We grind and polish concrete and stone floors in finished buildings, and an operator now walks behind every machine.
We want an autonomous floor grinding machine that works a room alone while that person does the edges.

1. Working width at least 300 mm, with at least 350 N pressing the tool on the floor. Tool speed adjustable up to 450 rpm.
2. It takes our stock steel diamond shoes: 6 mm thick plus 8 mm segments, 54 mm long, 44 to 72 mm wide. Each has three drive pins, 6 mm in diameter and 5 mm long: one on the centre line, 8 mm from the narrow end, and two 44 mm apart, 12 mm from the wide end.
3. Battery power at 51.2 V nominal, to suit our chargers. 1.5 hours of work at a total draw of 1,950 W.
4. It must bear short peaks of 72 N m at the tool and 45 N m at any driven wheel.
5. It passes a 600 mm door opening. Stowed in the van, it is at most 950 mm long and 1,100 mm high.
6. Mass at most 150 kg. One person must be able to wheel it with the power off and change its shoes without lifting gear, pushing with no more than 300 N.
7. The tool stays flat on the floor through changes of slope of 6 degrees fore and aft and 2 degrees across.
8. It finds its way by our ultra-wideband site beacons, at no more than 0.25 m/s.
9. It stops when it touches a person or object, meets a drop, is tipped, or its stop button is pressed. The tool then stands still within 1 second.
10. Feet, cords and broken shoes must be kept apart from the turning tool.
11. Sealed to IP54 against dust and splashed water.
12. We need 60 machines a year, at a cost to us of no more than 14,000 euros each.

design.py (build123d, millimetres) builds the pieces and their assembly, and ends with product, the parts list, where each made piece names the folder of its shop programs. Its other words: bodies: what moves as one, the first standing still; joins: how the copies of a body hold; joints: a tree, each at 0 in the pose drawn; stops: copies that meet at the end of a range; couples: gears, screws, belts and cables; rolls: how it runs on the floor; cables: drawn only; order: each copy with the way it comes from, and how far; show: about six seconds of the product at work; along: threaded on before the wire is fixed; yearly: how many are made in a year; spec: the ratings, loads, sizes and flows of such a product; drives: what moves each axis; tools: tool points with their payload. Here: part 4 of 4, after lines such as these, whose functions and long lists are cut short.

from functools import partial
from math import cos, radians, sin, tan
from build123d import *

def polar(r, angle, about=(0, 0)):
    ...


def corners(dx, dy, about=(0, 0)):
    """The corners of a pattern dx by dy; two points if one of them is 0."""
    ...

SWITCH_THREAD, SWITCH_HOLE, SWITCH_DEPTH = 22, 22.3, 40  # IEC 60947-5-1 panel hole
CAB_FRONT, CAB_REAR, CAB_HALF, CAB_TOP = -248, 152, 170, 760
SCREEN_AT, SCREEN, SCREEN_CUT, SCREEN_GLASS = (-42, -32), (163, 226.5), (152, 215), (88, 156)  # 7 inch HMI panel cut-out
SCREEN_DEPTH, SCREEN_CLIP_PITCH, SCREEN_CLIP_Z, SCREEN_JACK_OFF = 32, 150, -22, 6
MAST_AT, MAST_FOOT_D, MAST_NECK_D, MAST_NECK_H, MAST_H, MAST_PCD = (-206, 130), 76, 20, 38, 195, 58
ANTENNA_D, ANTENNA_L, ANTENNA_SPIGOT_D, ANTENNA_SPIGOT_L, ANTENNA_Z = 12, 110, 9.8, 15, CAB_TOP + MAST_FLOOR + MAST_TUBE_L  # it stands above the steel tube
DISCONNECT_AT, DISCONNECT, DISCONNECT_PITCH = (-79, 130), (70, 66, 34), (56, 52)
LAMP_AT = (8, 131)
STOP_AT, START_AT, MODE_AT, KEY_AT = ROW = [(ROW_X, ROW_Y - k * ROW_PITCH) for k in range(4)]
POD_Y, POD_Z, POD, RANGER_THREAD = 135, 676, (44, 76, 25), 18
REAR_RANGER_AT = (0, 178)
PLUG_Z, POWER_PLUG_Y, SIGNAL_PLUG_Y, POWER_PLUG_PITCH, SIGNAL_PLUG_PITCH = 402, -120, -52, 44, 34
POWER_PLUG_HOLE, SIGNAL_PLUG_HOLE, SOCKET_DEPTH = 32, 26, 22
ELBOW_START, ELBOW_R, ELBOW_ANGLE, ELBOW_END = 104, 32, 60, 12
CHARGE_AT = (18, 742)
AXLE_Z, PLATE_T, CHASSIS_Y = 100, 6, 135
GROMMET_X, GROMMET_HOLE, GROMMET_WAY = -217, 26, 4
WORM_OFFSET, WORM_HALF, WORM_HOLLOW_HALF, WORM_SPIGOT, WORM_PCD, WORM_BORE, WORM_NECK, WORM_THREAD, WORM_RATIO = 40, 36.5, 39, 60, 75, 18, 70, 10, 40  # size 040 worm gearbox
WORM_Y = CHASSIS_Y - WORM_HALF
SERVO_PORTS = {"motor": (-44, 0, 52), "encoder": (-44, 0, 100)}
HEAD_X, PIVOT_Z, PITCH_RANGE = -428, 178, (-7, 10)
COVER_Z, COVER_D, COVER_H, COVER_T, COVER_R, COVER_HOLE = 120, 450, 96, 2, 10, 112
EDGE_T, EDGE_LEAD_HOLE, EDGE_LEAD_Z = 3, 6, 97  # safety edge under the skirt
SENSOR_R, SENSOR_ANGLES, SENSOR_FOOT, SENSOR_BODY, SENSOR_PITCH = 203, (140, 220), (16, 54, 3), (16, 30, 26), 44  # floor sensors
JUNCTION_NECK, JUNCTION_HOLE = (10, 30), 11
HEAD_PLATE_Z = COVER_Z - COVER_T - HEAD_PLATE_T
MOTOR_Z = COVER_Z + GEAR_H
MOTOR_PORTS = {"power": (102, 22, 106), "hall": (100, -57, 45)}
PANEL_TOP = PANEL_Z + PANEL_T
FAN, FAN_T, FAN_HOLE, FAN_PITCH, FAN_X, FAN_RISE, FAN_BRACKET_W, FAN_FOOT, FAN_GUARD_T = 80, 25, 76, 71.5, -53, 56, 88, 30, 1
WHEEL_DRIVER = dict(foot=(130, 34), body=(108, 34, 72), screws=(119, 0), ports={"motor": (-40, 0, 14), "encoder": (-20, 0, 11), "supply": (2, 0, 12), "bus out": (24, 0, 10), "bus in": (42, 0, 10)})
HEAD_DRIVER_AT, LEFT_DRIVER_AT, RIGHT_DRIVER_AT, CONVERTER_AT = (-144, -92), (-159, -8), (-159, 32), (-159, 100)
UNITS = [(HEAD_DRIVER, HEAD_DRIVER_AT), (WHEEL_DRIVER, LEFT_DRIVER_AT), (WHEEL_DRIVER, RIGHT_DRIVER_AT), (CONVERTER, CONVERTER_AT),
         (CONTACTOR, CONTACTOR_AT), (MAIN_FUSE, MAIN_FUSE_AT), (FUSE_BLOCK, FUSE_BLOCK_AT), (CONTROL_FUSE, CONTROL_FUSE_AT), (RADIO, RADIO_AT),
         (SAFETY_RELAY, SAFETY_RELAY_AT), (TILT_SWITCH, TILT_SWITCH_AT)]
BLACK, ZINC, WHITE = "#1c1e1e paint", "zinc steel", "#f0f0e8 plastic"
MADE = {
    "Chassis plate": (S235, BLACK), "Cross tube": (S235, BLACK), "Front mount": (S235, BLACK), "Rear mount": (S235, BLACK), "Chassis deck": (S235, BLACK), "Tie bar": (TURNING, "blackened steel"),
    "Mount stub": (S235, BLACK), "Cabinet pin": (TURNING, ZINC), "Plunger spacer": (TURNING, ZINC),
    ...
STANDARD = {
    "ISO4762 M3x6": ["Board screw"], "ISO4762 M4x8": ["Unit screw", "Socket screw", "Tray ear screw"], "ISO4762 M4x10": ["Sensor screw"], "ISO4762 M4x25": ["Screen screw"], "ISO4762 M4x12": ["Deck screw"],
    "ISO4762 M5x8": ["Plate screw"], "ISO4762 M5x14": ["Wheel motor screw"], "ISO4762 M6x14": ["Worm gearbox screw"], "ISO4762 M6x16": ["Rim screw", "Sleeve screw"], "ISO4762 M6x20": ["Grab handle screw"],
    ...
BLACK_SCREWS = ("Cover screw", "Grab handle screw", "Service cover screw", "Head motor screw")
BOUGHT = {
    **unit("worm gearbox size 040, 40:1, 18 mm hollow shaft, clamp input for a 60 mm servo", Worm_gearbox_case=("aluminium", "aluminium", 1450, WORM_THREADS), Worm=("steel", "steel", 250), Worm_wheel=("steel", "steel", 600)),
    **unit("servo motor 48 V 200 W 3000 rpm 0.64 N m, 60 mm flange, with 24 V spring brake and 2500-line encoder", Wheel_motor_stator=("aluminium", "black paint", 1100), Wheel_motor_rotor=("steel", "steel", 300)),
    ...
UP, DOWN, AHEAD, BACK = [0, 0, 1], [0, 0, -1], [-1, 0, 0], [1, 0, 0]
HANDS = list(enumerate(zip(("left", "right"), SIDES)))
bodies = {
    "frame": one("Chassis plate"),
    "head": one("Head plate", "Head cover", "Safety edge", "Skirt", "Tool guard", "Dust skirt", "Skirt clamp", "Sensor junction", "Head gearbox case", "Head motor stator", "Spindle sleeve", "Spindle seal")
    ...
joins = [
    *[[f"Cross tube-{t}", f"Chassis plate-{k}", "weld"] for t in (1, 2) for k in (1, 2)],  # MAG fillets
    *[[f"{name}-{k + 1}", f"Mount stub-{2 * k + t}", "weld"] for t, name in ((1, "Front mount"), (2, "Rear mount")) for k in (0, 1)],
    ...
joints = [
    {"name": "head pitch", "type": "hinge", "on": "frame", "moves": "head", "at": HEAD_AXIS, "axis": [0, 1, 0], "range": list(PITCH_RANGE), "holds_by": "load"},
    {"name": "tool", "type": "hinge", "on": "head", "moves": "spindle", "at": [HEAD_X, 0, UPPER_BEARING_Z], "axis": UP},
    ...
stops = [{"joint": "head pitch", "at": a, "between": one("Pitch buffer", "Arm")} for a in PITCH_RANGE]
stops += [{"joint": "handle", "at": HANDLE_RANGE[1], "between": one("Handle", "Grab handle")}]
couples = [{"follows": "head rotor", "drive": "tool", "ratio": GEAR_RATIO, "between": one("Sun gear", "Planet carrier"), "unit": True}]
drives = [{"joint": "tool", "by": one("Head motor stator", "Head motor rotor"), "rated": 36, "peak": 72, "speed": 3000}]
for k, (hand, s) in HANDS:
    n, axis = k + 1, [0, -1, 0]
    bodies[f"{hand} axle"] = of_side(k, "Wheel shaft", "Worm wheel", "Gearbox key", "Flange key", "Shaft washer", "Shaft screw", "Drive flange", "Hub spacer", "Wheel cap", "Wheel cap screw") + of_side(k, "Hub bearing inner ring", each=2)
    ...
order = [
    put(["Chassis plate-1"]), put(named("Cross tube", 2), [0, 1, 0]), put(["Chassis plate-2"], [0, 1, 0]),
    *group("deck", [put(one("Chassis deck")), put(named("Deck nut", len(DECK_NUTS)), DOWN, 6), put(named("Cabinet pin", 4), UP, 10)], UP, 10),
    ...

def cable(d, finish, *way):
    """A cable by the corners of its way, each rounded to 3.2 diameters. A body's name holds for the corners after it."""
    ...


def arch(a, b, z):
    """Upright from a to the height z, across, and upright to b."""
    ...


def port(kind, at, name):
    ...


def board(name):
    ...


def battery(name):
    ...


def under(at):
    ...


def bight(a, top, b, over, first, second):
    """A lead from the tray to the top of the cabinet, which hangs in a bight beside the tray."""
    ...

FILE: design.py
def to_socket(start, top, x, z, y, hole):
    return *arch(start, (x, -INNER_LANE, z), top), (FRONT_LANE, -INNER_LANE, z), (FRONT_LANE, y, z - 50), (FRONT_LANE, y, PLUG_Z + (hole - 1) / 2)


def to_middle_grommet(start, top, y, way):
    return *arch(start, (FRONT_LANE, y, 400), top), (GROMMET_X + way, 0, 340)


def round_head(first, last):
    """Between guard and cover, from a floor sensor to the junction."""
    return "head", *[(*polar(SENSOR_R + 4, first + (last - first) * k / 6, (HEAD_X, 0)), EDGE_LEAD_Z) for k in range(7)]


def wheel_cables(s, at):
    y, x = s * WORM_Y, WORM_OFFSET + SERVO_PORTS["motor"][0]
    motor_z, encoder_z = (AXLE_Z + WORM_NECK + SERVO_PORTS[name][2] for name in ("motor", "encoder"))
    lane, outer, inner = s * OUTER_LANE, GROMMET_X - GROMMET_WAY, GROMMET_X + GROMMET_WAY
    return [cable(7, ORANGE, *arch(port(WHEEL_DRIVER, at, "motor"), (-50, lane, 350), 684), (outer, lane, 350), (outer, y, 350), (outer, y, motor_z), (x, y, motor_z)),
            cable(6, GREY, *arch(port(WHEEL_DRIVER, at, "encoder"), (-64, lane, 366), 673), (inner, lane, 366), (inner, y, 366),
                  (inner, y, motor_z + 10), (-110, y, motor_z + 10), (-50, y, encoder_z), (x, y, encoder_z))]


RED, DARK, ORANGE, GREY = "red rubber", "black rubber", "orange rubber", "grey rubber"
head_driver, left_driver, right_driver, converter, contactor, main_fuse, fuse_block, control_fuse, radio, relay, tilt_switch = [partial(port, kind, at) for kind, at in UNITS]
STUD_OUT, STUD_IN = [(*p, CAB_TOP - 20) for p in corners(0, 28, DISCONNECT_AT)]
ELBOW_WAY = Vector(-cos(radians(ELBOW_ANGLE)), 0, sin(radians(ELBOW_ANGLE)))
ELBOW_TIP = Vector(CAB_FRONT - ELBOW_START - ELBOW_R * ELBOW_WAY.Z, POWER_PLUG_Y, PLUG_Z + ELBOW_R * (1 + ELBOW_WAY.X)) + ELBOW_WAY * ELBOW_END
POWER_GLAND, HALL_GLAND = (Vector(HEAD_X, 0, MOTOR_Z) + MOTOR_PORTS[name] for name in ("power", "hall"))
# The bolted leads run rearward in loops beside the tray, so that it slides out with them; the others unplug at its rear half.
RANGER_X, INNER_LANE, OUTER_LANE, FRONT_LANE = CAB_FRONT + 21, 149, 160, -235
JUNCTION_X, FAN_LEAD = HEAD_X + SENSOR_R, (FAN_X - FAN_T / 2, -FAN / 2, PANEL_TOP + FAN_RISE)
HEAD_BIGHT_TOP, HEAD_BIGHT_TIP = 275, (-200, 80, 220)  # slack under the deck in the lead of the head's sensors, for the whole pitch
cables = [
    cable(8, RED, *arch(battery("plus"), main_fuse("in"), 650)),
    cable(8, DARK, *arch(battery("minus"), fuse_block("minus"), 640)),
    cable(8, RED, *bight(main_fuse("out"), 672, STUD_IN, 710, -52, -108)),
    cable(8, RED, *bight(contactor("in"), 662, STUD_OUT, 710, -212, -156)),
    cable(8, RED, *arch(contactor("out"), fuse_block("plus"), 662)),
    cable(10, DARK, *arch(fuse_block("head"), head_driver("supply"), 675)),
    cable(6, DARK, *arch(fuse_block("left"), left_driver("supply"), 688)),
    cable(6, DARK, *arch(fuse_block("right"), right_driver("supply"), 674)),
    cable(6, DARK, (CAB_REAR - SWITCH_DEPTH, *CHARGE_AT), (92, *CHARGE_AT), (92, CHARGE_AT[0], 700), (*battery("charge")[:2], 660), battery("charge")),
    cable(5, RED, *arch(contactor("tap"), control_fuse("in"), 704)),
    cable(3, RED, *arch(control_fuse("out"), (-95, 134, 645), 645)[:3], (*converter("plus")[:2], 645), converter("plus")),
    cable(3, DARK, *arch(converter("minus"), (-100, 58, 620), 620)[:3], (0, 54, 620), (*fuse_block("return")[:2], 620), fuse_block("return")),
    cable(5, DARK, *arch(converter("out"), (-30, 56, 640), 640)[:3], (*board("supply")[:2], 640), board("supply")),
    cable(10, ORANGE, *to_socket(head_driver("motor"), 662, -52, 520, POWER_PLUG_Y, POWER_PLUG_HOLE)),
    cable(6, GREY, *to_socket(head_driver("hall"), 648, -72, 544, SIGNAL_PLUG_Y, SIGNAL_PLUG_HOLE)),
    cable(12, DARK, ELBOW_TIP, ELBOW_TIP + ELBOW_WAY * 20, (-386, -112, 486), (-372, -86, 510), (-352, -54, 498), (-334, -20, 452), (-324, 16, 385), "head", POWER_GLAND + (0, 0, 25), POWER_GLAND),
    cable(4, GREY, (CAB_FRONT - 98, SIGNAL_PLUG_Y, PLUG_Z), (-368, SIGNAL_PLUG_Y, PLUG_Z), (-342, -92, 372), "head", (-340, -100, 300), HALL_GLAND - (0, 26, 0), HALL_GLAND),
    *wheel_cables(-1, LEFT_DRIVER_AT), *wheel_cables(1, RIGHT_DRIVER_AT),
    cable(4, GREY, *arch(board("bus"), head_driver("bus in"), 648)),
    cable(4, GREY, *arch(head_driver("bus out"), left_driver("bus in"), 670)),
    cable(4, GREY, *arch(left_driver("bus out"), right_driver("bus in"), 664)),
    cable(4, GREY, *arch(board("screen"), (SCREEN_AT[0] + 50, SCREEN_AT[1], CAB_TOP - SCREEN_DEPTH - 8), 696)),
    cable(4, GREY, *arch(board("radio"), radio("data"), 622)),
    cable(3, DARK, *arch(radio("antenna"), (*MAST_AT, ANTENNA_Z - ANTENNA_SPIGOT_L), 718)),
    cable(5, GREY, *arch(board("safety"), relay("board"), 650)),
    cable(4, GREY, *arch(relay("coil"), contactor("coil"), 652)),
    cable(4, GREY, *arch(relay("tilt"), tilt_switch("out"), 642)),
    cable(4, GREY, *arch(relay("stop"), under(STOP_AT), 684)),
    cable(3, GREY, *arch(relay("start"), under(START_AT), 704)),
    cable(3, GREY, *arch(board("mode"), under(MODE_AT), 696)),
    cable(4, GREY, board("key"), (*board("key")[:2], 640), (*KEY_AT, 690), under(KEY_AT)),
    cable(3, GREY, *arch(board("lamp"), under(LAMP_AT), 682)),
    cable(4, GREY, board("left ranger"), (*board("left ranger")[:2], 698), (-160, -POD_Y, 698), (-195, -POD_Y, POD_Z), (RANGER_X, -POD_Y, POD_Z)),
    cable(4, GREY, board("right ranger"), (*board("right ranger")[:2], 712), (-160, POD_Y - 20, 712), (-195, POD_Y, POD_Z), (RANGER_X, POD_Y, POD_Z)),
    cable(6, GREY, *to_middle_grommet(board("rear ranger"), 705, -12, GROMMET_WAY), (GROMMET_X + GROMMET_WAY, 0, 278), (85, 0, 278), (85, *REAR_RANGER_AT), (CAB_REAR - 45, *REAR_RANGER_AT)),
    cable(7, GREY, *to_middle_grommet(board("head"), 697, 0, -GROMMET_WAY), (GROMMET_X - GROMMET_WAY, 0, HEAD_BIGHT_TOP), HEAD_BIGHT_TIP, "head", (JUNCTION_X, 0, 170), (JUNCTION_X, 0, HEAD_PLATE_Z + JUNCTION_NECK[1])),
    cable(4, GREY, *round_head(SENSOR_ANGLES[0] - 4.2, 4.2)), cable(4, GREY, *round_head(SENSOR_ANGLES[1] + 4.2, 360 - 4.2)),
    cable(3, GREY, "head", (HEAD_X + COVER_D / 2, 0, EDGE_LEAD_Z), (JUNCTION_X + SENSOR_BODY[0] / 2, 0, EDGE_LEAD_Z)),
    cable(3, GREY, board("fan"), (*board("fan")[:2], FAN_LEAD[2]), (FAN_LEAD[0], -62, FAN_LEAD[2]), FAN_LEAD),
]

product = {
    "name": "Autonomous floor grinding machine",
    "yearly": 60,
    "pieces": {**{name: {"folder": name.lower().replace(" ", "_"), "material": material, "finish": finish} for name, (material, finish) in MADE.items()},
               **{name: {"bought": size, "finish": "blackened steel" if name in BLACK_SCREWS else ZINC} for size, names in STANDARD.items() for name in names}, **BOUGHT},
    "bodies": bodies, "joins": joins, "joints": joints, "stops": stops, "couples": couples, "drives": drives,
    "rolls": {"along": AHEAD, "wheels": [["left wheel", "Tyre-1"], ["right wheel", "Tyre-2"]]},
    "tools": [{"on": "Tool plate-1", "at": [HEAD_X, 0, 0], "payload_kg": 0}],  # it carries only its shoes; the machine's weight presses them on with 417 N
    "cables": cables,
    "order": order,
    "show": [{"move": {"tool": 720}, "seconds": 1}, {"move": {"roll": 500, "tool": 2880}, "seconds": 2.5, "steady": True}, {"move": {"roll": 0, "tool": 5040}, "seconds": 2.5, "steady": True}],
    "spec": {"grams": 116000, "volts": 51.2, "watts": 1950, "ip": 54, "run_hours": 1.5,
             "loads": [{"joint": "tool", "newton_metres": 72}, *[{"joint": f"{hand} wheel", "newton_metres": 45} for _, (hand, _) in HANDS]]},
}
